A small land-art studio writes messages and draws simple pictures on the beach at low tide, for festivals and for films. By hand, a line of lettering takes most of the time between two tides, and footprints spoil it. The studio wants a beach sand drawing robot: a self-propelled machine that draws lines in wet sand by itself and leaves no tracks across its own drawing. It needs one machine, ready this season, and no series is planned. The budget is small, so it must be cheap, and a broken part must be replaceable within days.

One person carries it from the van to the water's edge, loads the message from a laptop over USB and starts it. Anyone standing beside it must be able to stop all motion with one push. It works in salt spray, blown sand and sun, on firm wet sand with small ripples. It is rained on but never put under water.

It also carries the studio's action camera, 150 g in its diving case, aimed by hand. The case has the usual two-finger hinge: fingers about 3 mm thick and 15 mm across, with an M5 thumb screw.

| Need | Target or limit |
|---|---|
| Number | 1 a year |
| Drawn band | at least 1.3 m wide, of any length |
| Furrow depth | adjustable, at least from 6 to 12 mm |
| Drag of wet sand on the drawing tool | up to 15 N |
| Drawing speed | at least 150 mm/s |
| Clearance over the sand, tool raised | at least 15 mm |
| Overall length, to fit the van | at most 2.7 m |
| Mass | at most 10 kg |
| Running time on one charge | at least 1 hour |

## Design

**Keeping off the drawing**

The drawing must stay clean, so the layout comes first. A small wheeled robot with one pen would be the lightest, but it has to drive over its own lines to fill a 1.3 m band, and a heading error of 1 degree puts it 23 mm off after 1.3 m. A wide comb of pens never crosses its lines. But at a coarse 50 mm pitch it needs 26 pens and 26 actuators, and with all of them down the sand pulls back with 26 x 15 = 390 N. A 10 kg machine weighs 98 N and cannot pull that.

So I use one pen on a carriage that runs along a beam, with the beam's ends on rollers outside the band. The machine stands still while the carriage draws a pass, then rolls on by one column, about 30 mm, with the pen up. Only one pen is ever in the sand.

The length adds up from the inside. The carriage is 200 long and travels 1522 between its stops. Each stop lies 147.6 inside its end frame's outer face. That makes 2017 over the frames. The rollers stand out 174.6 at each end, which gives 2366 in all.

**Beam**

The beam is a 45 x 45 x 2 aluminium tube, 1984 long and 1.8 kg. Its second moment is (45^4 - 41^4)/12 = 106,000 mm4. With an 11 N carriage in the middle and its own 18 N it sags about 0.45 mm between the cross bolts, 1937 apart. A 30 x 30 x 2 tube would sag about 1.4 mm, more than a quarter of a 5 mm furrow. The tube is also the carriage's rail and the duct for the far end's cables.

**Rollers that grip and do not sink**

At the 10 kg limit each roller carries 25 N on average. If it sinks 1 mm, a 100 mm roller touches over about 20 mm. At 157 wide that is 8 kPa, where a 30 mm wheel would press with 42 kPa. I take the wide roller, with 60 grooves 1.4 deep for grip.

For rolling resistance on damp sand I assume a quarter of the weight, 25 N at the limit. A NEMA 17 stepper, microstepped at 1.5 A, holds about 0.26 N m, and I count on two thirds of that, 0.17 N m. Through 20 and 60 tooth pulleys that is 0.51 N m at the roller, or 10 N at its rim. One motor at each end would give 20 N, which is too little. One for each roller gives 41 N. There is no steering joint: stepping the two ends differently trims the heading.

While the pin ploughs, its drag runs along the beam, so the rollers must not slide endways. The carriage pushes with up to 24 N, and with a friction coefficient of 0.5 the 8.4 kg machine holds 41 N. The pin stands 89 mm beside the beam's axis, so the drag also tries to turn the machine, but over 2.2 m between the roller pairs that is only 0.6 N at each end. The idle motors' detent and the ribs hold it.

Each roller hangs outside its frame on a stainless axle, in two 608 bearings whose centres are 38.4 apart. If a ripple puts a whole end, 50 N, on one roller, the 8 mm journal sees about 100 MPa at the flat for the pulley's set screw. That is about half the yield of annealed 303. With the ripple under the roller's outer end it is about 180 MPa. Annealed 303 is only sure of about 190, and the belt's pull comes on top, so the strength isn't shown: the axles need cold-drawn bar with a higher, certified yield.

**Moving the pen**

A lead screw of 8 mm lead would have to turn at 19 rev/s for 150 mm/s. An 8 mm screw 1.5 m long whirls at about 7 rev/s, and its thread would lie open to the sand. A 6 mm GT2 belt lies open too, but it does not whirl. With a 20 tooth pulley, 40 mm a turn, the same stepper gives about 38 N at 200 mm/s and 26 N at 300. Ploughing takes 15 N of drag and an estimated 9 N of friction and acceleration.

The carriage runs on sixteen 625 bearings, two on each face of the tube at each end. The pin's 15 N acts 143 mm below the belt that pulls against it and 95 beside it, which makes 2.1 and 1.4 N m. The end bearings, 188 apart, take that with 11 and 8 N.

To lift the pin I weigh a straight slide against a swinging arm. A slide would have to move under side load with sand in its guide. A standard hobby servo already has its bearing inside a splash-proof case. The pin's tip is 56 mm from the servo's axis, so the drag needs 15 x 0.056 = 0.84 N m, and 0.93 at the deepest setting. The servo stalls at 3.2 N m, and I allow a third of that, 1.05, for steady work. The pin is 6 mm stainless with an M6 thread and a lock nut, which set the furrow from 5 to 15 deep. Raised by 70 degrees, its tip is 24 above the sand even at the deepest setting.

**Making one machine**

For a single machine no tooling can pay. The end frames join axle bosses, motor seats, beam socket, shelf and deck at fixed distances. In sheet metal each would be several pieces to align. I print them in PETG, each in one piece on its flat outer face, with 45 degree gables over openings that would otherwise droop. PLA softens near 60 C, which a dark van in summer can reach; PETG lasts to about 80 C. Carriage, rollers, tool arm, battery holder and switch pods are printed too, so the studio can replace them in days. The beam is sawn and drilled, and axles, pin and spacers are turned. Bearings, belts, pulleys, motors and servo are stock items. A box of spares stays in the van: one of each turned piece, bearing, belt and pulley, a stepper, a servo and a finished controller board.

The roller motors sit on printed seats 6 mm thick, so their drivers are live only during the step between passes. This keeps the plastic cool.

**Cables and salt**

The servo's lead must follow 1.5 m of travel. It runs in a cable chain that weighs 3.9 N and lies on edge beside the beam. A 6 mm carbon rod, clamped on the control end's deck and bent down 44 mm over 879, lifts a little under 2 N of that.

The controller board, with an Arduino Nano and five stepper drivers, stands open on the deck. It has a conformal coat, greased sockets, a heat-shrink boot on each plug and a cap in the USB socket. I accept that a burnt driver must be unsoldered. Power is a three-cell 3 Ah lithium pack. Two latching stop buttons in series, one at each end, cut the supply of all motors and the servo and leave the logic on. With a single button, someone beside the other end would stand about 2 m from it. The second button has its own pod on the plain end's cheek, and its two-core lead runs through the beam to the first pod.

**Putting it together**

Each end is built complete on the bench: axles, bearings, motors, belts, rollers. The carriage gets its bearings and servo, slides onto the beam, and its guides are set. Then I draw the two motor cables and the second stop button's lead through the tube, push the ends on and fix each with one M6 bolt. A sleeve on the bolt keeps it from crushing the tube. The long belt, chain, plugs, the second stop button's lid and the battery come last. The ports pass the motor plugs, and the stop lead's cores pull off the second button's tabs, so an end comes off without cutting a lead.

**Check against the brief**

- Number: met; nothing needs tooling for one machine.
- Band: met, 1.51 m from the far stop to the home switch, which trips 6.7 mm before its own stop.
- Furrow: met on level sand, 5 to 15 mm. The pin's height is fixed during a stroke, so ripples change the depth.
- Drag and speed: met by calculation, 24 N of 38 N at 200 mm/s. The servo's margin is thin, 0.93 of 1.05 N m at full depth.
- Clearance: met on firm sand, 22 mm under the servo's lead, the lowest point with the pin up. Sinking rollers take from it.
- Length: met, 2.37 m.
- Mass: about 8.4 kg by estimate, to be weighed.
- Carrying by one person: to be tried over the beach; the model has no handle yet.
- Running time: to be tested. Drawing takes about 1.5 A, so 3 Ah should last near two hours.
- Clean drawing: met; the rollers run 265 mm outside the pen's reach.
- USB: the Nano has a mini-B socket; loading a message must be tested with the firmware.
- Camera hinge: met; the foot's three fingers leave 3.2 mm gaps for the case's two, and its bore passes the M5 screw.
- Stop with one push: met beside both ends, each of which has a button. Missed at mid-beam: either button is about 1 m away, and an arm reaches about 0.7 m. Before the machine is released, it needs a trip cord from end frame to end frame, clear of the carriage, that cuts the same supply at a push. A third button on the beam would block the carriage, which wraps round it.
- Repair within days: met for the printed parts and for those in the box of spares; the beam and the other bought parts need a quick supplier.
- Rain, spray, sand and sun: to be tested. The bearings have only their own rubber lips as seals, and the steppers and belts are open; the steppers need covers, which aren't drawn yet.
- Cost: not costed; the parts list must be priced and put to the studio before ordering.

The main weak spot is that rollers and carriage count steps without encoders. A roller that slips on soft sand bends the line of text, and nothing corrects it. If trials show slip, each end needs a measuring wheel with an encoder. Traction, the strength of the printed frames and the heat of the carriage motor, which stays live on its printed shelf through every pass, are also still to be tested.

design.py (build123d, millimetres) builds the pieces and their assembly, and ends with product, the parts list, where each made piece names the folder of its shop programs. Its other words: bodies: what moves as one, the first standing still; joins: how the copies of a body hold; joints: a tree, each at 0 in the pose drawn; stops: copies that meet at the end of a range; couples: gears, screws, belts and cables; followers: pushed along until they touch; rolls: how it runs on the floor; cables: drawn only; order: each copy with the way it comes from, and how far; show: about six seconds of the product at work; along: threaded on before the wire is fixed; slings: cloth or cord fast to two bodies; digs: goes into the ground; yearly: how many are made in a year; spec: the ratings, loads, sizes and flows of such a product; drives: what moves each axis; tools: tool points with their payload. Part 1 of 3:

FILE: design.py
"""Beach sand drawing robot: two end frames on four ribbed rollers carry a square beam, along which a carriage runs and dips a pin into the sand."""
import functools
import math

from build123d import *


# x is the travel over the beach; y runs along the beam from the plain end's outer face to the control end.

# Beam
BEAM = 45
BEAM_WALL = 2
BEAM_L = 1984
BEAM_Z = 77
CROSS_BOLT_Y = 40  # from the frame's outer face, like all y sizes of the ends
SLEEVE_D, SLEEVE_WALL, SLEEVE_HOLE = 10, 1.5, 10.2  # a sleeve on each cross bolt keeps it from crushing the beam

# End frames
FRAME_W = 163
PLATE_T = 8
CHAMBER = 8  # behind each end of the beam; the plain end's motor cables leave the tube here
SOCKET_FLOOR = PLATE_T + CHAMBER
WIRE_PORT_Y, WIRE_PORT_Z, WIRE_PORT_W, WIRE_PORT_H = PLATE_T + 5, 96, 16, 6  # from the chamber through the socket's side; it passes a motor's plug
END_PLAY = 0.5  # between the beam and the shoulder of each socket; the cross bolts locate it
SPAN = BEAM_L + 2 * (SOCKET_FLOOR + END_PLAY)  # between the outer faces
KNEE_Z = 135  # below this the plate tapers to the axle bosses
PLATE_R = 15
DECK_TOP, DECK_T, DECK_D = 190, 6, 97
DECK_COLUMNS, DECK_ROWS = 10, 4
DECK_PITCH_X, DECK_PITCH_Y, DECK_FIRST_Y = 15, 25, 11
CHEEK_T, CHEEK_FOOT = 5, 105
CHEEK_NOSE = [(DECK_D, 181), (84, 170), (82, 151)]
CHEEK_SWEEP = [(53, 141), (30, 131), (16, 119), (PLATE_T, CHEEK_FOOT)]
CHEEK_HOLE_Y, CHEEK_HOLE_Z, CHEEK_HOLE_PITCH = 48, 174, 50
SOCKET_W, SOCKET_D, SOCKET_PLAY = 58, 62, 0.4  # for 45 mm square tube
SHELF_Z, SHELF_T, SHELF_NOSE, SHELF_NOSE_W, SHELF_SHOULDER = 146, 7, 147.6, 26, 126
SHELF_TOP = SHELF_Z + SHELF_T
GUSSET = [(SOCKET_D, 117), (105, 133), (105, SHELF_Z), (SOCKET_D, SHELF_Z)]
WING = [(SOCKET_W / 2, 76), (62, 109), (62, 153), (45, 153), (SOCKET_W / 2, 137)]  # carries the cable chain's fixed end
FACE_PORT_X, FACE_PORT_Z, FACE_PORT = 38, 101, (16, 7)  # a motor cable crosses the face between these slots, which pass its plug
LEAD_IN = 0.6
CLEAR_M2, CLEAR_M3, CLEAR_M5, CLEAR_M6 = 2.4, 3.4, 5.5, 6.6
INSERT_D, INSERT_L, SHORT_INSERT_L = 4, 6, 4  # heat-set inserts M3
PILOT_2_9 = 2.3  # for thread-forming screws

# NEMA 17 stepper
MOTOR_S, MOTOR_L, MOTOR_CORNER = 42.3, 40, 4.5
MOTOR_FRONT, MOTOR_REAR = 8, 9
MOTOR_P, MOTOR_THREAD_DEEP = 31, 4.5
MOTOR_PILOT, MOTOR_PILOT_H = 22, 2
MOTOR_SHAFT, MOTOR_SHAFT_L, MOTOR_FLAT, MOTOR_FLAT_L = 5, 24, 2, 15
MOTOR_SOCKET_W, MOTOR_SOCKET_OUT = 16, 27  # for a JST PH plug, 6 ways
MOTOR_PLUG_W, MOTOR_PLUG_T, MOTOR_LEAD_OUT, MOTOR_LEAD_Z = 13.8, 4.5, 30, MOTOR_REAR / 2 - MOTOR_L
MOTOR_SEAT = 6  # plate left under a roller motor
MOTOR_SLIDE = 5  # each way, to tension the belt; the screws get 0.15 N m, which is 16 MPa under their washers
SPOT_D, SPOT_DEEP = 7.5, 1  # for the washers of the carriage motor's screws
MOTOR_HOLES = [(x * MOTOR_P / 2, y * MOTOR_P / 2) for x in (-1, 1) for y in (-1, 1)]

# GT2 belts and pulleys
PITCH, BELT_W, BELT_BACK, BELT_LAND, BELT_TOOTH_H = 2, 6, 0.376, 0.254, 0.75
BELT_TOOTH = [(0.216, 0.706), (0.481, 0.471), (0.68, 0)]
SMALL_TEETH, LARGE_TEETH, SHORT_BELT_TEETH = 20, 60, 138  # the large pulley lies behind its roller
SMALL_R, LARGE_R = (teeth * PITCH / (2 * math.pi) for teeth in (SMALL_TEETH, LARGE_TEETH))
PULLEY_HUB_L, PULLEY_FLANGE_T, PULLEY_FACE = 7, 1, 7
PULLEY_L = PULLEY_HUB_L + 2 * PULLEY_FLANGE_T + PULLEY_FACE
PULLEY_MID = PULLEY_HUB_L + PULLEY_FLANGE_T + PULLEY_FACE / 2
FREE_LENGTH = SHORT_BELT_TEETH * PITCH - math.pi * (SMALL_R + LARGE_R)
BELT_C = (FREE_LENGTH + math.sqrt(FREE_LENGTH**2 - 8 * (LARGE_R - SMALL_R) ** 2)) / 4
BELT_LEAN = math.asin((SMALL_R - LARGE_R) / BELT_C)
BELT_RUN = BELT_C * math.cos(BELT_LEAN)

# Standard fasteners: ISO 7089 washers (bore, outside, thickness), nuts (across flats, height, collar), ball bearings (bore, inner ring, outside, width)
WASHER = {2: (2.2, 5, 0.3), 3: (3.2, 7, 0.5), 6: (6.4, 12, 1.6), 8: (8.4, 16, 1.6)}
LOCK_NUT = {3: (5.5, 2.4, 1.6), 5: (8, 4.7, 1.5), 6: (10, 5.2, 1.8), 8: (13, 6.8, 2.4)}
B608, B625, RING_EDGE = (8, 12.5, 22, 7), (5, 8.5, 16, 5), 0.3
SHIM = WASHER[8][2]

# Rollers and axles; the roller's place counts outward from the frame's outer face, places along an axle from its tip inside the frame
AXLE_X, AXLE_Z = 53.5, 50
MOTOR_Z = AXLE_Z + BELT_C
BOSS_D, BOSS_L, BOSS_BORE = 28, 45, 19
SEAT_D = 21.95  # a press fit for a 608 bearing
ROLLER_D, ROLLER_L, ROLLER_EDGE = 2 * AXLE_Z, 157, 5
RIBS, RIB_H, RIB_GAP = 60, 1.4, 4
DISH_D, DISH_FLOOR_D, DISH_DEEP, DISH_R = 88, 30, 33, 12
ROLLER_WALL, ROLLER_HUB_D, ROLLER_WEBS, ROLLER_WEB_T = 2.7, 18, 6, 1.5
ROLLER_AT = SHIM + PULLEY_L
ROLLER_SEAT = ROLLER_L - DISH_DEEP
AXLE_L, AXLE_INSIDE = 221, 58
AXLE_D, AXLE_PLAY, JOURNAL_D, JOURNAL_PLAY = 12, 0.3, 8, 0.01
JOURNAL_L = AXLE_INSIDE + ROLLER_AT
AXLE_BODY_END = JOURNAL_L + ROLLER_SEAT  # level with the roller's seat, so that the nut tightens on steel
AXLE_THREAD_L, AXLE_PITCH, RELIEF_D, RELIEF_L = 14, 1.25, 6.2, 2.5
TIP_EDGE, BODY_EDGE = 0.8, 0.5
DRIVE_PIN_D, DRIVE_PIN_L, DRIVE_PIN_AT = 4, 32, 5  # an ISO 2338 cross pin turns the roller; its place counts from the roller's inner face
DRIVE_SLOT = (DRIVE_PIN_L + 1, DRIVE_PIN_D + 0.1, DRIVE_PIN_AT + DRIVE_PIN_D / 2 + 0.5)
SCREW_FLAT, SCREW_FLAT_L = 3.5, 8  # under the pulley's set screw
SCREW_FLAT_AT = AXLE_INSIDE + SHIM + PULLEY_HUB_L / 2
BEARING_FLOAT = 0.4  # the inner bearing stands off its shoulder, so that the nut clamps the spacer and not the balls
BEARING_SPAN = BOSS_L + BEARING_FLOAT
SPACER_D, SPACER_BORE, SPACER_L, SPACER_EDGE = 12, 8.2, BEARING_SPAN - 2 * B608[3], 0.3

# Carriage drive
PULLEY_Y = 119
PULLEY_GAP = MOTOR_SEAT + SHIM  # from a motor's face to its pulley
BELT_Z = SHELF_TOP - PULLEY_GAP - PULLEY_MID
IDLER_W, IDLER_HUB_D, IDLER_FLANGE_D, IDLER_SLIDE = 9, 8, 18, 6
IDLER_SPACER_D, IDLER_SPACER_BORE, IDLER_NOSE_L = 16, 5.2, 1  # a wide foot on the slot, a nose on the idler's hub
IDLER_WASHER = (5.3, 15, 1.2)  # DIN 9021 M5, over the slot
IDLER_SPACER_L = SHELF_Z - BELT_Z - IDLER_W / 2
BELT_INSIDE, BELT_OUTSIDE = SMALL_R - BELT_LAND - BELT_TOOTH_H, SMALL_R + BELT_BACK

CARRIAGE_Y = 1710
CARRIAGE_L, CARRIAGE_W, CARRIAGE_BORE = 200, 77, 47
GUIDE_PRELOAD = 0.02  # the bearings press on the beam
GUIDE_R = (BEAM + B625[2]) / 2 - GUIDE_PRELOAD
GUIDE_Y, GUIDE_SPREAD = 94, 16
GUIDE_SLOT, GUIDE_SLOT_DEEP, GUIDE_GAP = 6.4, 15, 5.4
GUIDE_PIN_D, GUIDE_PIN_L = 4.98, 54  # 5 f8, a slip fit in the 625 bearings
PIN_SLOT, SET_SCREW_L = (6, 5.4), 8  # the lower and the left pins slide in slots, and a set screw takes up the play on the beam
TIE_ROD_L, TIE_HOLE = 216, 6.3  # four M6 rods press the layers together and keep the pins from sliding out; toward the control end they are flush with their nuts
FIN_FACE, FIN_TOP, FIN_IN, FIN_SADDLE, FIN_ROOT = 2, 73, 42, (12, 44), 6
CLAMP_Y, CLAMP_L, CLAMP_H, CLAMP_T, CLAMP_PITCH = 80, 30, 26, 5, 16
CLAMP_HEEL, RIDGE_H = 1.2, 0.5  # the clamp squeezes the belt, whose teeth catch behind ridges on the fin
CLAMP_Z = BELT_Z - BEAM_Z
SERVO_X, SERVO_Z = 75, -30  # the ears' seat and the output
ARM_ROOT_Y, ARM_TIP_Y = (-58, 58), (-16, 20)
UPPER_ARM, LOWER_ARM = ((-7, 13), (0, 13)), ((-38.5, -25), (-51, -40))  # heights at the root and at the tip
HOOD_TOP, HOOD_Y = 27, (-58, -14)
STROKE = (SHELF_NOSE + CARRIAGE_L / 2 - CARRIAGE_Y, SPAN - SHELF_NOSE - CARRIAGE_L / 2 - CARRIAGE_Y)

# Standard hobby servo, and the tool on it; heights from the ears' seat
SERVO_L, SERVO_W, SERVO_UP, SERVO_DOWN, SERVO_AXIS = 40.4, 20, 10, 26.7, 10.1
SERVO_EARS, SERVO_EAR_T, SERVO_EAR_HOLE = 54.5, 2.5, 4.4
SERVO_MID = SERVO_AXIS - SERVO_L / 2
SERVO_HOLES = [(SERVO_MID + x * 49.5 / 2, y * 10 / 2) for x in (-1, 1) for y in (-1, 1)]
SERVO_LEAD_Z, GROMMET_D, GROMMET_L = 4 - SERVO_DOWN, 4.4, 2.5
SERVO_SEAMS, SEAM = (4.9, -17.5), 0.25  # between the case's three parts
LEAD_GROOVE = [(0, -2.5), (3, -2.5), (4.5, -1), (4.5, 1), (0, 5.5)]  # depth and width; lead and grommet slide in along it, between the lower screws
LEAD_PORT_L = 13  # at the groove's end; it passes the servo's plug
SERVO_COUPLING = (4.6, 28, 10)  # joins the servo's own lead to the chain's, on the carriage's left side
LUG_H, LUG_L, LUG_W, LUG_SLOT = 3, 12, 8, (1.4, 3.2)  # the coupling is tied to this lug
SERVO_COUPLING_AT = (-CARRIAGE_W / 2 - LUG_H - SERVO_COUPLING[0] / 2, 40, 20)
COLLAR_TOP, SPLINE_D, SPLINE_TOP = 11.6, 5.9, 15.4
HORN_TOP, HORN_T, HORN_HUB, HORN_W, HORN_REACH = 16.6, 2, 8.4, 6, 16
TOOL_BACK, TOOL_T, TOOL_HUB_D, TOOL_W, TOOL_REACH = 12.2, 9.4, 20, 15, 38
TOOL_BOSS_AT = 17  # from here outward, clear of the servo's case, the arm is square
PIN_Z = TOOL_BACK + TOOL_T - TOOL_W / 2
PIN_D, PIN_L, PIN_THREAD_L, PIN_TIP, PIN_EDGE = 6, 32, 22, 56, 0.7  # the thread sets the furrow from 5 to 15 deep
PIN_INSERT_D, PIN_INSERT_L, PIN_HOLE_DEEP = 8, 12.7, 19  # heat-set insert M6, whose 8.7 knurl melts into this hole
TOOL_RAISED = 70  # from straight down

# Cable chain, lying on edge and bending one way only; its links are one flexible piece
CHAIN_LINKS, CHAIN_PITCH, CHAIN_H, CHAIN_T = 90, 20, 27, 15  # long enough for a full loop with the carriage at the plain end
CHAIN_PLATE, CHAIN_BAR, CHAIN_BAR_T = 3, 13, 1.8
CHAIN_Z = SHELF_Z - CHAIN_H
CHAIN_FIXED_X, CHAIN_FIXED_Y = -50, 106  # the last pivots
CHAIN_MOVING_X, CHAIN_MOVING_Y = -24, 78
CHAIN_BOLTS = (0, 2 * CHAIN_PITCH)  # each end is bolted through its last pivot and the last but two, which are drilled out
CHAIN_SPLAY, CHAIN_LOOP_R = 5.5, 38  # the fixed run leads away from the beam, to make room for the loop
CHAIN_PAD_W = 16

# Stay: a straight carbon rod, clamped level on the deck and drawn as the chain bends it; so bent it lifts 2 N, half the chain's weight
STAY_D, STAY_X, STAY_SPLAY = 6, -4 * DECK_PITCH_X, 4.5
STAY_TAIL, STAY_LEVEL, STAY_FREE = 22, 49, 879  # from the clamp's middle to the rod's tail and to the deck's edge, and from there to its tip
STAY_DROP, STAY_ARCS = DECK_TOP - SHELF_Z, 10
STAY_CLAMP, STAY_NIP = (24, 42, 8), 0.3  # it stands this much off the deck, so that its screws squeeze the rod
STAY_SCREWS = [(x * DECK_PITCH_X / 2, y * DECK_PITCH_Y / 2) for x in (-1, 1) for y in (-1, 1)]
STAY_LINKS = (37, 42)  # these hang on the rod; they never roll into the loop
STAY_TIE_W, STAY_TIE_T = 3.6, 1.1

# Home switch: subminiature microswitch with roller lever, beside the way of the fin; it trips 6.7 before the carriage meets its stop
SWITCH_Y, SWITCH_PITCH = 166, 9.5
SWITCH_L, SWITCH_H, SWITCH_T, SWITCH_FOOT = 19.8, 10.2, 6.4, 2.9
LEVER_HINGE, LEVER_L, LEVER_LIFT, LEVER_W = (-8.6, 7.6), 16, 12.5, 3.6
LEVER_ROLLER_D, LEVER_ROLLER_RISE = 4.8, 3.4
SWITCH_X = FIN_FACE + 14.35  # from its holes the roller stands 16.8 free, trips at 14.8 and may be pressed to 14
SWITCH_SLIDE, SWITCH_TAB_W = 1.5, 16  # it is set in slots, on a tab of the shelf
RAMP_DEEP, RAMP_ANGLE = 3.5, 30  # on the fin's end; it lifts the roller

# Battery and its holder
BATTERY_T, BATTERY_W, BATTERY_L, BATTERY_PLAY = 18, 44, 137, 2  # the usual flat 3S pack
HOLDER_T, HOLDER_W, HOLDER_FOOT, HOLDER_TOP, HOLDER_FLOOR = 25, 70, 105, 200, 3
HOLDER_SCREW_PITCH, HOLDER_SCREW_SEAT, HOLDER_WINDOW = 56, 10, (12, 24)

# Switch pod, about the upper edge of its lid
POD_W, POD_L, POD_DEEP, POD_WALL, LID_T = 50, 96, 42, 2, 4
POD_TILT, POD_OFF, POD_Z = 42, 10.5, 166
POD_FLANGE_T, POD_FLANGE_TOP, POD_POST = 4, 181, 9  # flange, posts and lid screws
POD_PORT_Y, LINK_PORT_Y, POD_PORT_Z = 10, 28, -14  # the link is the second stop button's lead, from pod to pod
BUSH_HOLE, BUSH_FLATS, BUSH_HEAD, BUSH_HEAD_T, BUSH_L, POD_CABLE_D = 10, 9, 13, 5.6, 14, 5  # strain relief bushing
POD_SCREWS = [(POD_W / 2 + x * (POD_W - POD_POST) / 2, y * (POD_L - POD_POST) / 2) for x in (-1, 1) for y in (-1, 1)]
ROCKER_AT, STOP_AT, START_AT = (28, 28), (33, -3), (30, -29)
ROCKER_CUT, ROCKER_PANEL, ROCKER_DEEP, ROCKER_TAG, ROCKER_TAG_PITCH = (19.4, 13), 2, 12.5, 7.5, 7
STOP_BUTTON, START_BUTTON = (19, 22, 2, 14.5, 16, 30, 7), (12, 14, 1.5, 9, 12, 18, 5)  # barrel, head, its height, button, thread, body and tabs

# Action camera on its foot
CAMERA_AT = ((DECK_COLUMNS - 1) * DECK_PITCH_X / 2, DECK_FIRST_Y + (DECK_ROWS - 1) * DECK_PITCH_Y, DECK_TOP)
CAMERA_PAN, CAMERA_TILT = 53, 50
TILT_STOPS = (-83, 89.5)  # down and up from level, where the lens and the case meet the deck
FOOT_D, FOOT_H, HINGE_H = 20, 8, 17.5
INSERT_SUNK = 0.4  # so that the foot's whole face grips the deck
FINGER_T, FINGER_PITCH, FINGER_D = 3, 6.2, 15  # the standard action-camera hinge
HINGE_HALF = FINGER_PITCH + FINGER_T / 2
DOME_NUT_AF, NUT_POCKET = 8, 3  # the nut sits this deep in a hexagon, so that one hand tightens the thumb screw
CASE_W, CASE_H, CASE_T, CASE_FOOT, CASE_SHIFT = 70, 48, 30, 10.5, 4
LENS_D, LENS_L, LENS_AT = 30, 11, (CASE_SHIFT - 14, CASE_T / 2 - 6, CASE_FOOT + CASE_H / 2)

# Controller board, about its middle; a conformal coat keeps sand and salt spray off it and off its modules
BOARD_W, BOARD_D, BOARD_T, BOARD_R, BOARD_LIFT, STANDOFF_AF = 132, 86, 1.6, 3, 10, 5.5
BOARD_Y = DECK_FIRST_Y + (DECK_ROWS - 1) * DECK_PITCH_Y / 2
BOARD_HOLES = [(x * 3.5 * DECK_PITCH_X, y * 1.5 * DECK_PITCH_Y) for x in (-1, 1) for y in (-1, 1)]
BOARD_TOP = DECK_TOP + BOARD_LIFT + BOARD_T
CHANNELS = [20 * k for k in range(-2, 3)]  # a socket and a driver for each motor
MOTOR_SOCKET_Y, DRIVER_Y, NANO_AT = -36, -18, (-22, 24)
SERVO_SOCKET_AT, HOME_SOCKET_AT, POD_SOCKET_AT, POWER_SOCKET_AT = (-59, -26.5), (58, -26), (58, -8), (58, 22)
XH, VH = (2.5, 4.9, 5.8, 7), (3.96, 3.9, 8.5, 9.4)  # JST sockets: pitch, length beyond the end pins, width, height
SOCKET_WALL, PLUG_PROUD, PLUG_GRIP = 0.8, 3, 0.04
SKIRT_T, SKIRT_FOOT, BOOT_RISE, BOOT_NECK_T = 0.6, 0.5, 4, 1.5  # a boot on each plug closes over its socket, which is packed with silicone grease
DRIVER_HEADER_H, NANO_HEADER_H = 2.5, 11  # soldered pin headers; the Nano's lift its USB plug over the converter's coil
USB_FACE, USB_L, USB_W, USB_H, USB_MOUTH = -23, 9, 7.6, 4, (6.9, 3.1, 6)  # the Nano's USB mini-B socket
USB_CAP_HEAD, USB_CAP_STEM = (10, 6.5, 2), (7.1, 3.3, 5)
POST_W, POST_REACH = 1.1, 4  # the pod's socket lies on its side, on bent posts
TIE_X, TIE_Y, TIE_W, TIE_T = 2 * DECK_PITCH_X, DECK_FIRST_Y + (DECK_ROWS - 1) * DECK_PITCH_Y, 2.5, 1  # two ties hold the cables under the deck
LOOM_D = 3
LOOM_Z = DECK_TOP - DECK_T - LOOM_D / 2
XT60_AT, BALANCE_AT = (-20, SPAN - 20, 252), (-86, SPAN - 52, 302)
XT60_L, XT60_LEAN, BOOT_L, BATTERY_LEAD_D = 24, 10, 16, 4

UP = (Align.CENTER, Align.CENTER, Align.MIN)
DOWN = (Align.CENTER, Align.CENTER, Align.MAX)
X, Y, Z = Vector(1, 0, 0), Vector(0, 1, 0), Vector(0, 0, 1)
FRONT = Plane.XZ  # sketches in x and z; a negative amount extrudes into the frame


def facing(at, way):
    """A place whose z axis points that way."""
    return Plane(origin=at, z_dir=way).location


def holes(places, way, d, depth, lead_in=0.0):
    """Holes in the piece that is being built, from these places along way."""
    with Locations(*[facing(at, way) for at in places]):
        Cylinder(d / 2, depth, align=UP, mode=Mode.SUBTRACT)
        if lead_in:
            Cone(d / 2 + lead_in, d / 2, lead_in, align=UP, mode=Mode.SUBTRACT)


def gable(r, half_flat, spread=0.0):
    """On the sketch that is being built: a 45 degree roof along y over a lying hole or slot, so that it prints without drooping."""
    foot = r * math.cos(math.pi / 4)
    top = 2 * foot + spread - half_flat
    Polygon((-foot - spread, foot), (foot + spread, foot), (half_flat, top), (-half_flat, top), align=None)


def block(xs, ys, zs, mode=Mode.ADD):
    """A block between these faces, on the piece that is being built."""
    with Locations([(sum(xs) / 2, sum(ys) / 2, sum(zs) / 2)]):
        Box(abs(xs[1] - xs[0]), abs(ys[1] - ys[0]), abs(zs[1] - zs[0]), mode=mode)


# ---------------------------------------------------------------- made pieces


def beam_holes():
    """Where the holes for the cross bolts' sleeves go in."""
    return [(BEAM / 2, end * (SPAN / 2 - CROSS_BOLT_Y), 0) for end in (-1, 1)]


def make_beam():
    with BuildPart() as beam:
        with BuildSketch(FRONT):
            Rectangle(BEAM, BEAM)
            Rectangle(BEAM - 2 * BEAM_WALL, BEAM - 2 * BEAM_WALL, mode=Mode.SUBTRACT)
        extrude(amount=BEAM_L / 2, both=True)
        holes(beam_holes(), -X, SLEEVE_HOLE, BEAM)
    return beam.part


def cheek_holes(side, pitch):
    holes([(side * FRAME_W / 2, CHEEK_HOLE_Y + k * pitch / 2, CHEEK_HOLE_Z) for k in (-1, 1)], -side * X, CLEAR_M3, CHEEK_T)


@functools.cache
def end_frame():
    """What both ends share: plate, cheeks, deck, axle bosses, beam socket and shelf."""
    half, sides = FRAME_W / 2, (-1, 1)
    taper = math.atan2(half - AXLE_X, KNEE_Z - AXLE_Z) - math.asin(PLATE_R / math.hypot(half - AXLE_X, KNEE_Z - AXLE_Z))
    edge = lambda z: half - (KNEE_Z - z) * math.tan(taper)
    bottom, seat = AXLE_Z - PLATE_R, B608[3] - RING_EDGE + (B608[2] - SEAT_D) / 2
    with BuildPart() as frame:
        with BuildSketch(FRONT):  # cheeks
            Polygon((half - CHEEK_T, DECK_TOP), (half - CHEEK_T, KNEE_Z), (edge(CHEEK_FOOT) - CHEEK_T, CHEEK_FOOT), (edge(CHEEK_FOOT), CHEEK_FOOT), (half, KNEE_Z), (half, DECK_TOP), align=None)
            mirror(about=Plane.YZ)
        extrude(amount=-DECK_D)
        with BuildSketch(Plane.YZ):
            with BuildLine():
                Spline(CHEEK_NOSE[-1], *CHEEK_SWEEP)
                Polyline(CHEEK_SWEEP[-1], (PLATE_T, bottom), (DECK_D + 1, bottom), (DECK_D + 1, CHEEK_NOSE[0][1]), *CHEEK_NOSE)
            make_face()
        extrude(amount=FRAME_W, both=True, mode=Mode.SUBTRACT)
        with BuildSketch(FRONT) as plate:
            Polygon((-half, DECK_TOP), (-half, KNEE_Z), (-edge(bottom), bottom), (edge(bottom), bottom), (half, KNEE_Z), (half, DECK_TOP), align=None)
            fillet(plate.vertices().group_by(Axis.Y)[0], PLATE_R)
        extrude(amount=-PLATE_T)
        block((-half, half), (0, DECK_D), (DECK_TOP - DECK_T, DECK_TOP))
        cheek_holes(-1, CHEEK_HOLE_PITCH)

        # Axle bosses, each with two seats for 608 bearings
        with BuildSketch(FRONT):
            with Locations(*[(side * AXLE_X, AXLE_Z) for side in sides]):
                Circle(BOSS_D / 2)
        extrude(amount=-BOSS_L)
        holes([(side * AXLE_X, 0, AXLE_Z) for side in sides], Y, BOSS_BORE, BOSS_L)
        holes([(side * AXLE_X, BOSS_L, AXLE_Z) for side in sides], -Y, SEAT_D, B608[3], LEAD_IN)
        holes([(side * AXLE_X, 0, AXLE_Z) for side in sides], Y, SEAT_D, seat, LEAD_IN)
        with Locations(*[facing((side * AXLE_X, seat, AXLE_Z), Y) for side in sides]):  # this shoulder prints overhead: a cone, which takes the ring's chamfer
            Cone(SEAT_D / 2, BOSS_BORE / 2, (SEAT_D - BOSS_BORE) / 2, align=UP, mode=Mode.SUBTRACT)

        # Beam socket, and the shelf on its gussets
        block((-SOCKET_W / 2, SOCKET_W / 2), (0, SOCKET_D), (BEAM_Z - SOCKET_W / 2, SHELF_Z))
        with BuildSketch(Plane.XY.offset(SHELF_Z)):
            Polygon((0, 0), (SOCKET_W / 2, 0), (SOCKET_W / 2, SHELF_SHOULDER), (SHELF_NOSE_W / 2, SHELF_NOSE), (0, SHELF_NOSE), align=None)
            mirror(about=Plane.YZ)
        extrude(amount=SHELF_T)
        with BuildSketch(Plane.YZ.offset(-SOCKET_W / 2), Plane.YZ.offset(SOCKET_W / 2 - CHEEK_T)):
            Polygon(*GUSSET, align=None)
        extrude(amount=CHEEK_T)
        for floor, side in ((SOCKET_FLOOR, BEAM + SOCKET_PLAY), (PLATE_T, BEAM - 2 * BEAM_WALL)):
            with BuildSketch(FRONT.offset(-floor)):
                with Locations((0, BEAM_Z)):
                    Rectangle(side, side)
            extrude(amount=floor - SOCKET_D, mode=Mode.SUBTRACT)
        mouth = frame.faces().filter_by(Axis.Y).filter_by_position(Axis.Y, SOCKET_D - 0.1, SOCKET_D + 0.1)[0]
        chamfer(mouth.inner_wires()[0].edges(), 1)
        holes([(SOCKET_W / 2, CROSS_BOLT_Y, BEAM_Z)], -X, CLEAR_M6, SOCKET_W)
        with BuildSketch(Plane.YZ):  # the cables' port; its gable prints without support
            with Locations((PLATE_T, WIRE_PORT_Z)):
                w = WIRE_PORT_W / 2
                Polygon((0, -w), (WIRE_PORT_H, -w), (WIRE_PORT_H + w, 0), (WIRE_PORT_H, w), (0, w), align=None)
        extrude(amount=-SOCKET_W / 2, mode=Mode.SUBTRACT)
        with BuildSketch(FRONT):
            with Locations(*[(side * FACE_PORT_X, FACE_PORT_Z) for side in sides]):
                RectangleRounded(*FACE_PORT, 2)
        extrude(amount=-PLATE_T, mode=Mode.SUBTRACT)

        # NEMA 17 seats, in which the motors slide up to tension the belts
        motors = [(side * AXLE_X, MOTOR_Z) for side in sides]
        with BuildSketch(FRONT.offset(-MOTOR_SEAT)) as seats:
            with Locations(*motors):
                Rectangle(MOTOR_S + 0.5, MOTOR_S + 0.5 + 2 * MOTOR_SLIDE)
            chamfer(seats.vertices(), MOTOR_CORNER)
        extrude(amount=MOTOR_SEAT - PLATE_T, mode=Mode.SUBTRACT)
        with BuildSketch(FRONT.offset(-MOTOR_SEAT)):
            with Locations(*motors):
                SlotCenterToCenter(2 * MOTOR_SLIDE, MOTOR_PILOT + 0.4, rotation=90)
        extrude(amount=MOTOR_PILOT_H + 0.4, mode=Mode.SUBTRACT)
        with BuildSketch(FRONT):
            with Locations(*motors):
                SlotCenterToCenter(2 * MOTOR_SLIDE, MOTOR_SHAFT + 2, rotation=90)
                with Locations(*MOTOR_HOLES):
                    SlotCenterToCenter(2 * MOTOR_SLIDE, CLEAR_M3, rotation=90)
        extrude(amount=-MOTOR_SEAT, mode=Mode.SUBTRACT)
    return frame.part


def make_plain_end_frame():
    with BuildPart() as frame:
        add(end_frame())
        with BuildSketch(Plane.XY.offset(DECK_TOP)):
            with Locations((0, BOARD_Y)):
                with GridLocations(DECK_PITCH_X, DECK_PITCH_Y, DECK_COLUMNS, DECK_ROWS):
                    Circle(CLEAR_M3 / 2)
        extrude(amount=-DECK_T, mode=Mode.SUBTRACT)
        cheek_holes(1, CHEEK_HOLE_PITCH)
        with BuildSketch(Plane.XY.offset(SHELF_Z)):  # the idler's bolt slides here to tension the long belt
            with Locations((0, PULLEY_Y)):
                SlotCenterToCenter(2 * IDLER_SLIDE, CLEAR_M5, rotation=90)
        extrude(amount=SHELF_T, mode=Mode.SUBTRACT)
    return frame.part


def make_control_end_frame():
    splay = math.radians(CHAIN_SPLAY)
    with BuildPart() as frame:
        add(end_frame())
        with BuildSketch(Plane.XY.offset(DECK_TOP)):  # under the board the deck has holes only for standoffs, stay clamp and ties
            with Locations((0, BOARD_Y)):
                with Locations(*BOARD_HOLES, *[(x - STAY_X, y) for x, y in STAY_SCREWS]):
                    Circle(CLEAR_M3 / 2)
            with Locations((-TIE_X, TIE_Y), (TIE_X, TIE_Y)):
                with GridLocations(DECK_PITCH_X, 0, 2, 1):
                    Circle(CLEAR_M3 / 2)
        extrude(amount=-DECK_T, mode=Mode.SUBTRACT)
        cheek_holes(1, HOLDER_SCREW_PITCH)
        with BuildSketch(Plane.XY.offset(SHELF_Z)):
            Polygon(*WING, (0, WING[-1][1]), (0, WING[0][1]), align=None)
        extrude(amount=SHELF_T)
        holes([(s * math.sin(splay) - CHAIN_FIXED_X, CHAIN_FIXED_Y + s * math.cos(splay), SHELF_Z) for s in CHAIN_BOLTS], Z, CLEAR_M3, SHELF_T)
        with BuildSketch(Plane((-SWITCH_X, SWITCH_Y, SHELF_Z))):  # the home switch's tab
            with Locations((0, SWITCH_L / 2)):
                RectangleRounded(SWITCH_TAB_W, SWITCH_Y + SWITCH_L / 2 - PULLEY_Y, 3, align=(Align.CENTER, Align.MAX))
            with GridLocations(0, SWITCH_PITCH, 1, 2):
                SlotCenterToCenter(2 * SWITCH_SLIDE, CLEAR_M2, mode=Mode.SUBTRACT)
        extrude(amount=SHELF_T)
        with BuildSketch(Plane((0, PULLEY_Y, SHELF_Z))):  # NEMA 17 flange
            Circle(MOTOR_PILOT / 2 + 0.2)
            gable(MOTOR_PILOT / 2 + 0.2, 1)
        extrude(amount=SHELF_T, mode=Mode.SUBTRACT)
        screws = [(x, PULLEY_Y + y, SHELF_Z) for x, y in MOTOR_HOLES]
        holes(screws, Z, CLEAR_M3, SHELF_T)
        holes(screws, Z, SPOT_D, SPOT_DEEP)
    return frame.part


def make_roller():
    r, inside, hub = ROLLER_D / 2, ROLLER_D / 2 - ROLLER_WALL, ROLLER_HUB_D / 2
    rise = DISH_DEEP / ((DISH_D - DISH_FLOOR_D) / 2)
    ceiling = lambda at: ROLLER_SEAT + (at - DISH_FLOOR_D / 2 - ROLLER_WALL * 1.3) * rise
    ridge = inside - ROLLER_EDGE / 2
    with BuildPart() as rooms:  # six flat-sided rooms between the webs
        with BuildSketch(Plane.XZ):
            Polygon((0, ROLLER_WALL), (ridge, ROLLER_WALL), (r, ROLLER_WALL + r - ridge), (r, ceiling(ridge) - 2 * (r - ridge)), (ridge, ceiling(ridge)), (0, ceiling(0)), align=None)
        revolve(axis=Axis.Z)
        with BuildSketch():
            RegularPolygon(inside, 4 * ROLLER_WEBS)
            RegularPolygon(hub, ROLLER_WEBS, major_radius=False, mode=Mode.SUBTRACT)
            with PolarLocations(r / 2, ROLLER_WEBS):
                Rectangle(r, ROLLER_WEB_T, mode=Mode.SUBTRACT)
        extrude(amount=ROLLER_L, mode=Mode.INTERSECT)
        length, width, depth = DRIVE_SLOT  # a boss stays round the drive pin's slot
        Box(length + 2 * ROLLER_WALL, width + 2 * ROLLER_WALL, depth + ROLLER_WALL, align=UP, mode=Mode.SUBTRACT)
    with BuildPart() as roller:
        with BuildSketch(Plane.XZ) as section:
            Polygon((0, 0), (r, 0), (r, ROLLER_L), (DISH_D / 2, ROLLER_L), (DISH_FLOOR_D / 2, ROLLER_SEAT), (0, ROLLER_SEAT), align=None)
            fillet(section.vertices().group_by(Axis.X)[-1].sort_by(Axis.Y)[-1], ROLLER_EDGE)
            fillet(section.vertices().filter_by_position(Axis.X, 1, DISH_FLOOR_D), DISH_R)
            chamfer(section.vertices().group_by(Axis.X)[-1].sort_by(Axis.Y)[0], ROLLER_EDGE * 0.6)
        revolve(axis=Axis.Z)
        with BuildSketch():  # grooves between the ribs
            with PolarLocations(r, RIBS, start_angle=180 / RIBS):
                Polygon((0.2, -RIB_GAP / 2), (0.2, RIB_GAP / 2), (-RIB_H, 0), align=None)
        extrude(amount=ROLLER_L, mode=Mode.SUBTRACT)
        add(rooms.part, mode=Mode.SUBTRACT)
        holes([(0, 0, 0)], Z, AXLE_D + AXLE_PLAY, ROLLER_SEAT, LEAD_IN)
        Box(*DRIVE_SLOT, align=UP, mode=Mode.SUBTRACT)
        with BuildSketch():  # the slot's lead-in
            Rectangle(length + 2 * LEAD_IN, width + 2 * LEAD_IN)
        extrude(amount=LEAD_IN, taper=45, mode=Mode.SUBTRACT)
    return roller.part


def axle_profile():
    """Radius and place along the axle, from the tip inside the frame."""
    journal, thread, body, c = (JOURNAL_D - JOURNAL_PLAY) / 2, JOURNAL_D / 2, AXLE_D / 2, TIP_EDGE
    return [(thread - c, 0), (thread, c), (thread, AXLE_THREAD_L), (journal, AXLE_THREAD_L), (journal, JOURNAL_L), (body, JOURNAL_L), (body, AXLE_BODY_END - BODY_EDGE), (body - BODY_EDGE, AXLE_BODY_END),
            (RELIEF_D / 2, AXLE_BODY_END), (RELIEF_D / 2, AXLE_BODY_END + RELIEF_L), (thread, AXLE_BODY_END + RELIEF_L), (thread, AXLE_L - c), (thread - c, AXLE_L)]


def make_axle():
    with BuildPart() as axle:
        with BuildSketch(Plane.XZ):
            Polygon((0, 0), *axle_profile(), (0, AXLE_L), align=None)
        revolve(axis=Axis.Z)
        holes([(0, AXLE_D / 2, JOURNAL_L + DRIVE_PIN_AT)], -Y, DRIVE_PIN_D, AXLE_D)
        block((-AXLE_D, AXLE_D), (SCREW_FLAT, AXLE_D), (SCREW_FLAT_AT - SCREW_FLAT_L / 2, SCREW_FLAT_AT + SCREW_FLAT_L / 2), Mode.SUBTRACT)
    return axle.part


def sleeve(outside, bore, length, edge=0.0):
    with BuildPart() as ring:
        Cylinder(outside / 2, length, align=UP)
        if edge:
            chamfer(ring.edges().filter_by(GeomType.CIRCLE), edge)
        Cylinder(bore / 2, length, align=UP, mode=Mode.SUBTRACT)
    return ring.part


def make_bearing_spacer():
    return sleeve(SPACER_D, SPACER_BORE, SPACER_L, SPACER_EDGE)


def make_cross_sleeve():
    return sleeve(SLEEVE_D, SLEEVE_D - 2 * SLEEVE_WALL, BEAM)


def make_idler_spacer():
    with BuildPart() as spacer:
        add(sleeve(IDLER_SPACER_D, IDLER_SPACER_BORE, IDLER_SPACER_L - IDLER_NOSE_L, SPACER_EDGE))
        add(sleeve(IDLER_HUB_D, IDLER_SPACER_BORE, IDLER_SPACER_L))
    return spacer.part


# A guide pin's z axis runs along the pin, its x axis away from the beam.
GUIDE_PINS = [Location((0, end * GUIDE_Y, 0), (0, turn, 0)) * Pos(GUIDE_R, 0, 0) for end in (-1, 1) for turn in (0, 90, 180, 270)]
FIXED_PINS, SET_PINS = ([pin for k, pin in enumerate(GUIDE_PINS) if k % 4 in sides] for sides in ((0, 3), (1, 2)))
SET_SEATS = [pin * facing((CARRIAGE_W / 2 - GUIDE_R, 0, 0), X) for pin in SET_PINS]
GUIDES = [pin * Pos(0, 0, k * GUIDE_SPREAD) for pin in GUIDE_PINS for k in (-1, 1)]
CORNERS = [((x * GUIDE_R, end * CARRIAGE_L / 2, z * GUIDE_R), end * Y) for end in (-1, 1) for x in (-1, 1) for z in (-1, 1)]
SERVO_SEAT = Location((SERVO_X, 0, SERVO_Z), (0, 90, 0))
CHAIN_SEATS = [(CHAIN_MOVING_X, CHAIN_MOVING_Y - s, CHAIN_Z - BEAM_Z) for s in CHAIN_BOLTS]


def make_carriage():
    half, end = CARRIAGE_W / 2, CARRIAGE_L / 2
    with BuildPart() as carriage:
        Box(CARRIAGE_W, CARRIAGE_L, CARRIAGE_W)
        chamfer(carriage.edges().filter_by(Axis.Y), 1)

        # Two fins for the belt's ends, on a low rib
        with BuildSketch(Plane.YZ.offset(-BELT_INSIDE)):
            Polygon((0, half), (end, half), (end, FIN_TOP), (FIN_IN, FIN_TOP), FIN_SADDLE, (0, FIN_SADDLE[1]), align=None)
            mirror(about=Plane.YZ)
        extrude(amount=BELT_INSIDE + FIN_FACE)
        with BuildSketch(FRONT):
            Polygon((FIN_FACE, half), (FIN_FACE + FIN_ROOT, half), (FIN_FACE, FIN_SADDLE[1]), align=None)
        extrude(amount=end, both=True)
        holes([(FIN_FACE, y, CLAMP_Z + k * CLAMP_PITCH / 2) for y in (-CLAMP_Y, CLAMP_Y) for k in (-1, 1)], -X, PILOT_2_9, BELT_INSIDE + FIN_FACE)
        with BuildSketch(Plane.XY.offset(CLAMP_Z)):  # ridges at the GT2 pitch
            with Locations((-BELT_INSIDE, -CLAMP_Y), (-BELT_INSIDE, CLAMP_Y)):
                with GridLocations(0, PITCH, 1, CLAMP_L // PITCH - 1):
                    Polygon((0, -RIDGE_H - 0.1), (0, RIDGE_H + 0.1), (-RIDGE_H, 0.1), (-RIDGE_H, -0.1), align=None)
        extrude(amount=BELT_W / 2, both=True)
        with BuildSketch(Plane((FIN_FACE, end, SHELF_Z - BEAM_Z))):  # the ramp for the home switch's roller, below the face that meets the shelf
            Polygon((0, 0), (-RAMP_DEEP, 0), (0, -RAMP_DEEP / math.tan(math.radians(RAMP_ANGLE))), align=None)
        extrude(amount=-SWITCH_T, mode=Mode.SUBTRACT)

        # Pad for the cable chain
        pad, first = CHAIN_Z - BEAM_Z, CHAIN_SEATS[1][1] - CHAIN_PITCH / 2
        with BuildSketch(Plane.YZ.offset(CHAIN_MOVING_X)):
            Polygon((first - 4, half), (end - GUIDE_SLOT_DEEP - 1, half), (end - GUIDE_SLOT_DEEP - 1, pad), (first, pad), align=None)
        extrude(amount=CHAIN_PAD_W / 2, both=True)
        holes(CHAIN_SEATS, -Z, INSERT_D, INSERT_L + 2.5)
        with BuildSketch(Plane((-half, *SERVO_COUPLING_AT[1:]))):  # the coupling's lug
            Polygon((0, LUG_L / 2 + LUG_H), (-LUG_H, LUG_L / 2), (-LUG_H, -LUG_L / 2), (0, -LUG_L / 2 - LUG_H), align=None)
            Rectangle(*LUG_SLOT, align=(Align.MAX, Align.CENTER), mode=Mode.SUBTRACT)
        extrude(amount=LUG_W / 2, both=True)

        # Two tapered arms hold the servo; a hood braces the upper one
        for root, tip in (UPPER_ARM, LOWER_ARM):
            for x, ys, zs in ((half - 1, ARM_ROOT_Y, root), (SERVO_X, ARM_TIP_Y, tip)):
                with BuildSketch(Plane.YZ.offset(x)):
                    with Locations((sum(ys) / 2, sum(zs) / 2)):
                        Rectangle(ys[1] - ys[0], zs[1] - zs[0])
            loft()
        keel = carriage.faces().filter_by(lambda face: face.normal_at().Z < -0.9).sort_by(Axis.Z)[0]
        chamfer(keel.edges().filter_by(lambda edge: edge.center().X > half + 1), 1)
        with BuildSketch(Plane.YZ.offset(half - 1)):
            Polygon((HOOD_Y[0], UPPER_ARM[0][1]), (HOOD_Y[1], UPPER_ARM[0][1]), (HOOD_Y[1], HOOD_TOP), align=None)
        with BuildSketch(Plane.YZ.offset(SERVO_X - 4)):
            Polygon((HOOD_Y[1] - 3, UPPER_ARM[0][1]), (HOOD_Y[1], UPPER_ARM[0][1]), (HOOD_Y[1], UPPER_ARM[0][1] + 1), align=None)
        loft()
        with BuildSketch(Plane(SERVO_SEAT * Pos(SERVO_MID, 0, 0))):  # window for a standard servo; its gable prints without support
            u, v = SERVO_L / 2 + 0.3, SERVO_W / 2 + 0.3
            Polygon((-u, -v), (u, -v), (u, v), (0, v + u), (-u, v), align=None)
        extrude(amount=-SERVO_DOWN - 1, mode=Mode.SUBTRACT)
        holes([(SERVO_X, y, SERVO_Z - x) for x, y in SERVO_HOLES], -X, PILOT_2_9, 12)
        with BuildSketch(Plane(SERVO_SEAT * Pos(SERVO_MID + u, 0, 0))):  # the way of the servo's lead
            Polygon(*LEAD_GROOVE, align=None)
        extrude(amount=-SERVO_DOWN - 1, mode=Mode.SUBTRACT)
        with BuildSketch(Plane((SERVO_X - SERVO_DOWN - 1, 0, SERVO_Z))):
            low, eaves = LEAD_GROOVE[1][1], LEAD_GROOVE[3][1]
            Polygon((0, low), (LEAD_PORT_L, low), (LEAD_PORT_L, eaves), (LEAD_PORT_L / 2, eaves + LEAD_PORT_L / 2), (0, eaves), align=None)
        extrude(amount=LOWER_ARM[1][0] - SERVO_Z, mode=Mode.SUBTRACT)

        # The beam's way, and sixteen 625 bearings on eight pins
        Box(CARRIAGE_BORE, CARRIAGE_L, CARRIAGE_BORE, mode=Mode.SUBTRACT)
        with Locations(*GUIDES):
            Box(B625[2] + 2, 2 * (GUIDE_SLOT_DEEP - end + GUIDE_Y), GUIDE_SLOT, mode=Mode.SUBTRACT)
        with Locations(*[guide * Rot(flip, 0, 0) * Pos(0, 0, GUIDE_GAP / 2) for guide in GUIDES for flip in (0, 180)]):  # these touch the inner rings only
            Cone(B625[1] / 2, B625[1] / 2 + (GUIDE_SLOT - GUIDE_GAP) / 2, (GUIDE_SLOT - GUIDE_GAP) / 2, align=UP)
        with Locations(*FIXED_PINS):
            Cylinder(B625[0] / 2, CARRIAGE_W, mode=Mode.SUBTRACT)
        with BuildSketch(*[Plane(pin) for pin in SET_PINS]):
            SlotOverall(*PIN_SLOT)
            gable(PIN_SLOT[1] / 2, 1, (PIN_SLOT[0] - PIN_SLOT[1]) / 2)
        extrude(amount=half, both=True, mode=Mode.SUBTRACT)
        with Locations(*SET_SEATS):
            Cylinder(INSERT_D / 2, half - GUIDE_R, align=DOWN, mode=Mode.SUBTRACT)
        with BuildSketch(FRONT):  # eight-sided ways for the tie rods
            with GridLocations(2 * GUIDE_R, 2 * GUIDE_R, 2, 2):
                RegularPolygon(TIE_HOLE / 2, 8, major_radius=False, rotation=22.5)
        extrude(amount=end, both=True, mode=Mode.SUBTRACT)
    return carriage.part


def make_belt_clamp():
    """Its face presses on the belt's back until its two heels meet the fin."""
    with BuildPart() as clamp:
        with BuildSketch():
            RectangleRounded(CLAMP_H, CLAMP_L, 3)
        extrude(amount=CLAMP_T + CLAMP_HEEL)
        Box(BELT_W + 0.6, CLAMP_L, CLAMP_HEEL, align=UP, mode=Mode.SUBTRACT)
        holes([(k * CLAMP_PITCH / 2, 0, 0) for k in (-1, 1)], Z, CLEAR_M3, 2 * CLAMP_T)
    return clamp.part


def make_tool_arm():
    with BuildPart() as arm:
        with BuildSketch(Plane.XY.offset(TOOL_BACK)) as plan:
            Circle(TOOL_HUB_D / 2)
            Rectangle(TOOL_REACH, TOOL_W, align=(Align.MIN, Align.CENTER))
            fillet(plan.vertices().filter_by_position(Axis.X, 1, TOOL_HUB_D / 2 - 1), 8)
        extrude(amount=TOOL_T)
        block((TOOL_BOSS_AT, TOOL_REACH), (-TOOL_W / 2, TOOL_W / 2), (PIN_Z - TOOL_W / 2, TOOL_BACK))
        chamfer(arm.faces().sort_by(Axis.Z)[-1].edges(), LEAD_IN)
        with BuildSketch(Plane.XY.offset(TOOL_BACK)):  # the horn lies in this pocket and turns the arm
            Circle(HORN_HUB / 2 + 0.15)
            with Locations((HORN_REACH / 2, 0)):
                SlotOverall(HORN_REACH + 0.3, HORN_W + 0.3)
        extrude(amount=HORN_TOP - TOOL_BACK, mode=Mode.SUBTRACT)
        holes([(0, 0, TOOL_BACK)], Z, CLEAR_M3, TOOL_T)
        holes([(TOOL_REACH, 0, PIN_Z)], -X, PIN_INSERT_D, PIN_INSERT_L + 1)
        holes([(TOOL_REACH, 0, PIN_Z)], -X, CLEAR_M6, PIN_HOLE_DEEP)
    return arm.part


def make_tool_pin():
    with BuildPart() as pin:
        Cylinder(PIN_D / 2, PIN_L - PIN_D / 2, align=UP)
        chamfer(pin.edges().sort_by(Axis.Z)[0], PIN_EDGE)
        with Locations((0, 0, PIN_L - PIN_D / 2)):
            Sphere(PIN_D / 2)
    return pin.part


def make_stay_clamp():
    """About the rod's axis."""
    with BuildPart() as clamp:
        with BuildSketch(Plane.XY.offset(STAY_NIP - STAY_D / 2)):
            RectangleRounded(*STAY_CLAMP[:2], 3)
            with Locations(*STAY_SCREWS):
                Circle(PILOT_2_9 / 2, mode=Mode.SUBTRACT)
        extrude(amount=STAY_CLAMP[2])
        with BuildSketch(FRONT.rotated((0, 0, -STAY_SPLAY))):
            Circle(STAY_D / 2)
            Rectangle(STAY_D, STAY_D, align=(Align.CENTER, Align.MAX))
        extrude(amount=STAY_CLAMP[1], both=True, mode=Mode.SUBTRACT)
    return clamp.part

def make_battery_holder():
    """Its back lies on x = 0, against the cheek."""
    with BuildPart() as holder:
        block((-HOLDER_T, 0), (-HOLDER_W / 2, HOLDER_W / 2), (HOLDER_FOOT, HOLDER_TOP))
        fillet(holder.edges().filter_by(Axis.Z).group_by(Axis.X)[0], 3)
        with BuildSketch(Plane.XY.offset(HOLDER_FOOT + HOLDER_FLOOR)):
            with Locations((-HOLDER_T / 2, 0)):
                Rectangle(BATTERY_T + BATTERY_PLAY, BATTERY_W + BATTERY_PLAY)
        extrude(amount=HOLDER_TOP, mode=Mode.SUBTRACT)
        chamfer(holder.faces().sort_by(Axis.Z)[-1].inner_wires()[0].edges(), 1)
        with BuildSketch(Plane.YZ.offset(-HOLDER_T)):
            with Locations((0, CHEEK_HOLE_Z)):
                SlotOverall(*HOLDER_WINDOW[::-1], rotation=90)
        extrude(amount=HOLDER_T / 2, mode=Mode.SUBTRACT)
        seats = [(-HOLDER_SCREW_SEAT, k * HOLDER_SCREW_PITCH / 2, CHEEK_HOLE_Z) for k in (-1, 1)]
        holes(seats, X, CLEAR_M3, HOLDER_T)
        holes(seats, -X, 6.5, HOLDER_T)
        holes([(-HOLDER_T / 2, 0, HOLDER_FOOT)], Z, 6, HOLDER_FLOOR)  # lets sand and water out
    return holder.part


POD_BACK = Rot(0, -POD_TILT, 0) * Pos(-POD_OFF, 0, -POD_Z)  # upright axes on the cheek's face, at floor level, as the pod sees them
POD_PORT, LINK_PORT = (Location((POD_W, y, POD_PORT_Z), (0, 90, 90)) for y in (POD_PORT_Y, LINK_PORT_Y))


def switch_pod(*ports):
    with BuildPart() as room:
        block((POD_WALL, POD_W - POD_WALL), (POD_WALL - POD_L / 2, POD_L / 2 - POD_WALL), (POD_WALL - POD_DEEP, 0))
        with Locations(*POD_SCREWS):
            Box(POD_POST, POD_POST, 2 * POD_DEEP, mode=Mode.SUBTRACT)
        split(bisect_by=Plane(POD_BACK * Plane.YZ.offset(POD_WALL).location))
    with BuildPart() as pod:
        block((0, POD_W), (-POD_L / 2, POD_L / 2), (-POD_DEEP, -LID_T))
        fillet(pod.edges().filter_by(Axis.Z).group_by(Axis.X)[-1], 3)
        with Locations(POD_BACK * Pos(POD_FLANGE_T / 2, 0, POD_FLANGE_TOP)):
            Box(POD_FLANGE_T, POD_L, POD_FLANGE_TOP - POD_Z + 2 * POD_OFF, align=DOWN)
        block((-POD_FLANGE_T, 0), (-POD_L / 2, POD_L / 2), (-POD_DEEP, -POD_FLANGE_T))  # fills the notch between box and flange
        split(bisect_by=Plane(POD_BACK * Plane.YZ.location))
        add(room.part, mode=Mode.SUBTRACT)
        with Locations(*[POD_BACK * facing((0, k * CHEEK_HOLE_PITCH / 2, CHEEK_HOLE_Z), X) for k in (-1, 1)]):
            Cylinder(CLEAR_M3 / 2, POD_FLANGE_T, align=UP, mode=Mode.SUBTRACT)
        holes([(x, y, -LID_T) for x, y in POD_SCREWS], -Z, PILOT_2_9, 10.4)
        with BuildSketch(*[Plane(port) for port in ports]):
            Circle(BUSH_HOLE / 2)
            Rectangle(BUSH_HOLE, BUSH_FLATS, mode=Mode.INTERSECT)
        extrude(amount=-POD_WALL, mode=Mode.SUBTRACT)
    return pod.part


def make_switch_pod():
    return switch_pod(POD_PORT, LINK_PORT)


def make_stop_pod():
    return switch_pod(LINK_PORT)


def pod_lid(*buttons):
    with BuildPart() as lid:
        with BuildSketch() as plan:
            Rectangle(POD_W, POD_L, align=(Align.MIN, Align.CENTER))
            fillet(plan.vertices().group_by(Axis.X)[-1], 3)
            with Locations(*POD_SCREWS):
                Circle(CLEAR_M3 / 2, mode=Mode.SUBTRACT)
            for at, button in buttons:
                with Locations(at):
                    Circle(button[0] / 2 + 0.15, mode=Mode.SUBTRACT)
        extrude(amount=-LID_T)
    return lid.part


def make_pod_lid():
    with BuildPart() as lid:
        add(pod_lid((STOP_AT, STOP_BUTTON), (START_AT, START_BUTTON)))
        with Locations((*ROCKER_AT, 0)):
            Box(*ROCKER_CUT, LID_T, align=DOWN, mode=Mode.SUBTRACT)
        with Locations((*ROCKER_AT, -ROCKER_PANEL)):  # thinned for the rocker's snap
            Box(ROCKER_CUT[0] + 6, ROCKER_CUT[1] + 4, LID_T, align=DOWN, mode=Mode.SUBTRACT)
    return lid.part


def make_stop_lid():
    return pod_lid((STOP_AT, STOP_BUTTON))


NUT_SEAT = Plane(origin=(-HINGE_HALF, 0, HINGE_H), x_dir=Y, z_dir=-X)


def make_camera_foot():
    with BuildPart() as foot:
        Cylinder(FOOT_D / 2, FOOT_H, align=UP)
        with BuildSketch(*[Plane.YZ.offset(x) for x in (FINGER_PITCH, 0, -FINGER_PITCH, -FINGER_PITCH - NUT_POCKET)]):
            Rectangle(FINGER_D, HINGE_H, align=(Align.CENTER, Align.MIN))
            with Locations((0, HINGE_H)):
                Circle(FINGER_D / 2)
                Circle(CLEAR_M5 / 2, mode=Mode.SUBTRACT)
        extrude(amount=FINGER_T / 2, both=True)
        with BuildSketch(NUT_SEAT):
            RegularPolygon(DOME_NUT_AF / 2 + 0.1, 6, major_radius=False)
        extrude(amount=NUT_POCKET, mode=Mode.SUBTRACT)
        holes([(0, 0, 0)], Z, INSERT_D, INSERT_L + 1.4)
    return foot.part


def make_controller_board():
    with BuildPart() as board:
        with BuildSketch():
            RectangleRounded(BOARD_W, BOARD_D, BOARD_R)
            with Locations(*BOARD_HOLES):
                Circle(1.6, mode=Mode.SUBTRACT)
            for at, ways in ((POD_SOCKET_AT, 5), (POWER_SOCKET_AT, 2), (SERVO_SOCKET_AT, 3)):  # the posts of the JST VH sockets
                with Locations(at):
                    with GridLocations(0, VH[0], 1, ways):
                        Circle(0.85, mode=Mode.SUBTRACT)
        extrude(amount=BOARD_T)
    return board.part


# ---------------------------------------------------------------- bought pieces


def motor_block(top, tall):
    with BuildPart() as body:
        with Locations((0, 0, top)):
            Box(MOTOR_S, MOTOR_S, tall, align=DOWN)
        chamfer(body.edges().filter_by(Axis.Z), MOTOR_CORNER)
    return body.part


def make_stepper_caps():
    with BuildPart() as caps:
        add(motor_block(0, MOTOR_FRONT))
        add(motor_block(MOTOR_REAR - MOTOR_L, MOTOR_REAR))
        Cylinder(MOTOR_PILOT / 2, MOTOR_PILOT_H, align=UP)
        holes([(0, 0, MOTOR_PILOT_H)], -Z, MOTOR_SHAFT + 0.2, MOTOR_PILOT_H + MOTOR_FRONT - 1)
        holes([(x, y, 0) for x, y in MOTOR_HOLES], -Z, 3, MOTOR_THREAD_DEEP)
        holes([(x, y, -MOTOR_L) for x, y in MOTOR_HOLES], Z, 5.6, 1.2)  # the case screws' heads
        holes([(0, 0, -MOTOR_L)], Z, 9, 2)  # the rear bearing
        block((-MOTOR_SOCKET_W / 2, MOTOR_SOCKET_W / 2), (-MOTOR_SOCKET_OUT, -MOTOR_S / 2), (-MOTOR_L, MOTOR_REAR - MOTOR_L))
        add(make_stepper_plug(), mode=Mode.SUBTRACT)
    return caps.part


def make_stepper_stator():
    return motor_block(-MOTOR_FRONT, MOTOR_L - MOTOR_FRONT - MOTOR_REAR)


def make_stepper_shaft():
    with BuildPart() as shaft:
        with Locations((0, 0, MOTOR_SHAFT_L)):
            Cylinder(MOTOR_SHAFT / 2, MOTOR_SHAFT_L + MOTOR_FRONT - 1.2, align=DOWN)
        chamfer(shaft.edges().group_by(Axis.Z)[-1], 0.3)
        block((-MOTOR_SHAFT, MOTOR_SHAFT), (MOTOR_FLAT, MOTOR_SHAFT), (MOTOR_SHAFT_L - MOTOR_FLAT_L, MOTOR_SHAFT_L), Mode.SUBTRACT)
    return shaft.part


def make_stepper_plug():
    with BuildPart() as plug:
        block((-MOTOR_PLUG_W / 2, MOTOR_PLUG_W / 2), (-MOTOR_LEAD_OUT, -MOTOR_S / 2 - 1), (MOTOR_LEAD_Z - MOTOR_PLUG_T / 2, MOTOR_LEAD_Z + MOTOR_PLUG_T / 2))
    return plug.part


def pulley_section(teeth):
    r = teeth * PITCH / (2 * math.pi) - BELT_LAND
    with BuildSketch() as section:
        Circle(r)
        with PolarLocations(r, teeth):
            Polygon((0.3, 0.72), (-BELT_TOOTH_H, 0.5), (-BELT_TOOTH_H, -0.5), (0.3, -0.72), align=None, mode=Mode.SUBTRACT)
    return section.sketch


def pulley(teeth, flange, hub, bore, screw):
    with BuildPart() as wheel:
        Cylinder(hub / 2, PULLEY_HUB_L, align=UP)
        with Locations((0, 0, PULLEY_HUB_L), (0, 0, PULLEY_L - PULLEY_FLANGE_T)):
            Cylinder(flange / 2, PULLEY_FLANGE_T, align=UP)
        extrude(Pos(0, 0, PULLEY_HUB_L + PULLEY_FLANGE_T) * pulley_section(teeth), amount=PULLEY_FACE)
        holes([(0, 0, 0)], Z, bore, PULLEY_L)
        for way in (X, Y):
            holes([(0, 0, PULLEY_HUB_L / 2)], way, screw + 0.06, hub)
    return wheel.part


def set_screws(d, bore, flat):
    """One bears on the round of the shaft, the other on its flat."""
    with BuildPart() as screws:
        for way, start in ((X, bore / 2), (Y, flat)):
            seat = Plane(origin=way * start + Z * PULLEY_HUB_L / 2, z_dir=way)
            with BuildSketch(seat):
                Circle(d / 2)
            extrude(amount=5)
            with BuildSketch(seat.offset(5)):
                RegularPolygon(d / 4, 6, major_radius=False)
            extrude(amount=-2.5, mode=Mode.SUBTRACT)
    return screws.part


def make_motor_pulley():
    return pulley(SMALL_TEETH, 16, 16, MOTOR_SHAFT, 3)


def make_roller_pulley():
    return pulley(LARGE_TEETH, 42, 20, JOURNAL_D, 4)


def make_idler_wheel():
    with BuildPart() as wheel:
        extrude(pulley_section(SMALL_TEETH), amount=PULLEY_FACE / 2, both=True)
        with Locations((0, 0, PULLEY_FACE / 2), (0, 0, -PULLEY_FACE / 2 - 0.7)):
            Cylinder(IDLER_FLANGE_D / 2, 0.7, align=UP)
        Cylinder(IDLER_HUB_D / 2 + 0.05, IDLER_W, mode=Mode.SUBTRACT)
    return wheel.part


def on_belt(s, h):
    """The point s along the short belt, from the top of the small pulley, and h outside its pitch line."""
    sin, cos, wrap = math.sin(BELT_LEAN), math.cos(BELT_LEAN), LARGE_R * (math.pi - 2 * BELT_LEAN)
    if s < BELT_RUN:
        return (SMALL_R + h) * sin + s * cos, (SMALL_R + h) * cos - s * sin
    if (s := s - BELT_RUN) < wrap:
        turn = math.pi / 2 - BELT_LEAN - s / LARGE_R
        return BELT_C + (LARGE_R + h) * math.cos(turn), (LARGE_R + h) * math.sin(turn)
    if (s := s - wrap) < BELT_RUN:
        return BELT_C + (LARGE_R + h) * sin - s * cos, -(LARGE_R + h) * cos - s * sin
    turn = BELT_LEAN - math.pi / 2 - (s - BELT_RUN) / SMALL_R
    return (SMALL_R + h) * math.cos(turn), (SMALL_R + h) * math.sin(turn)
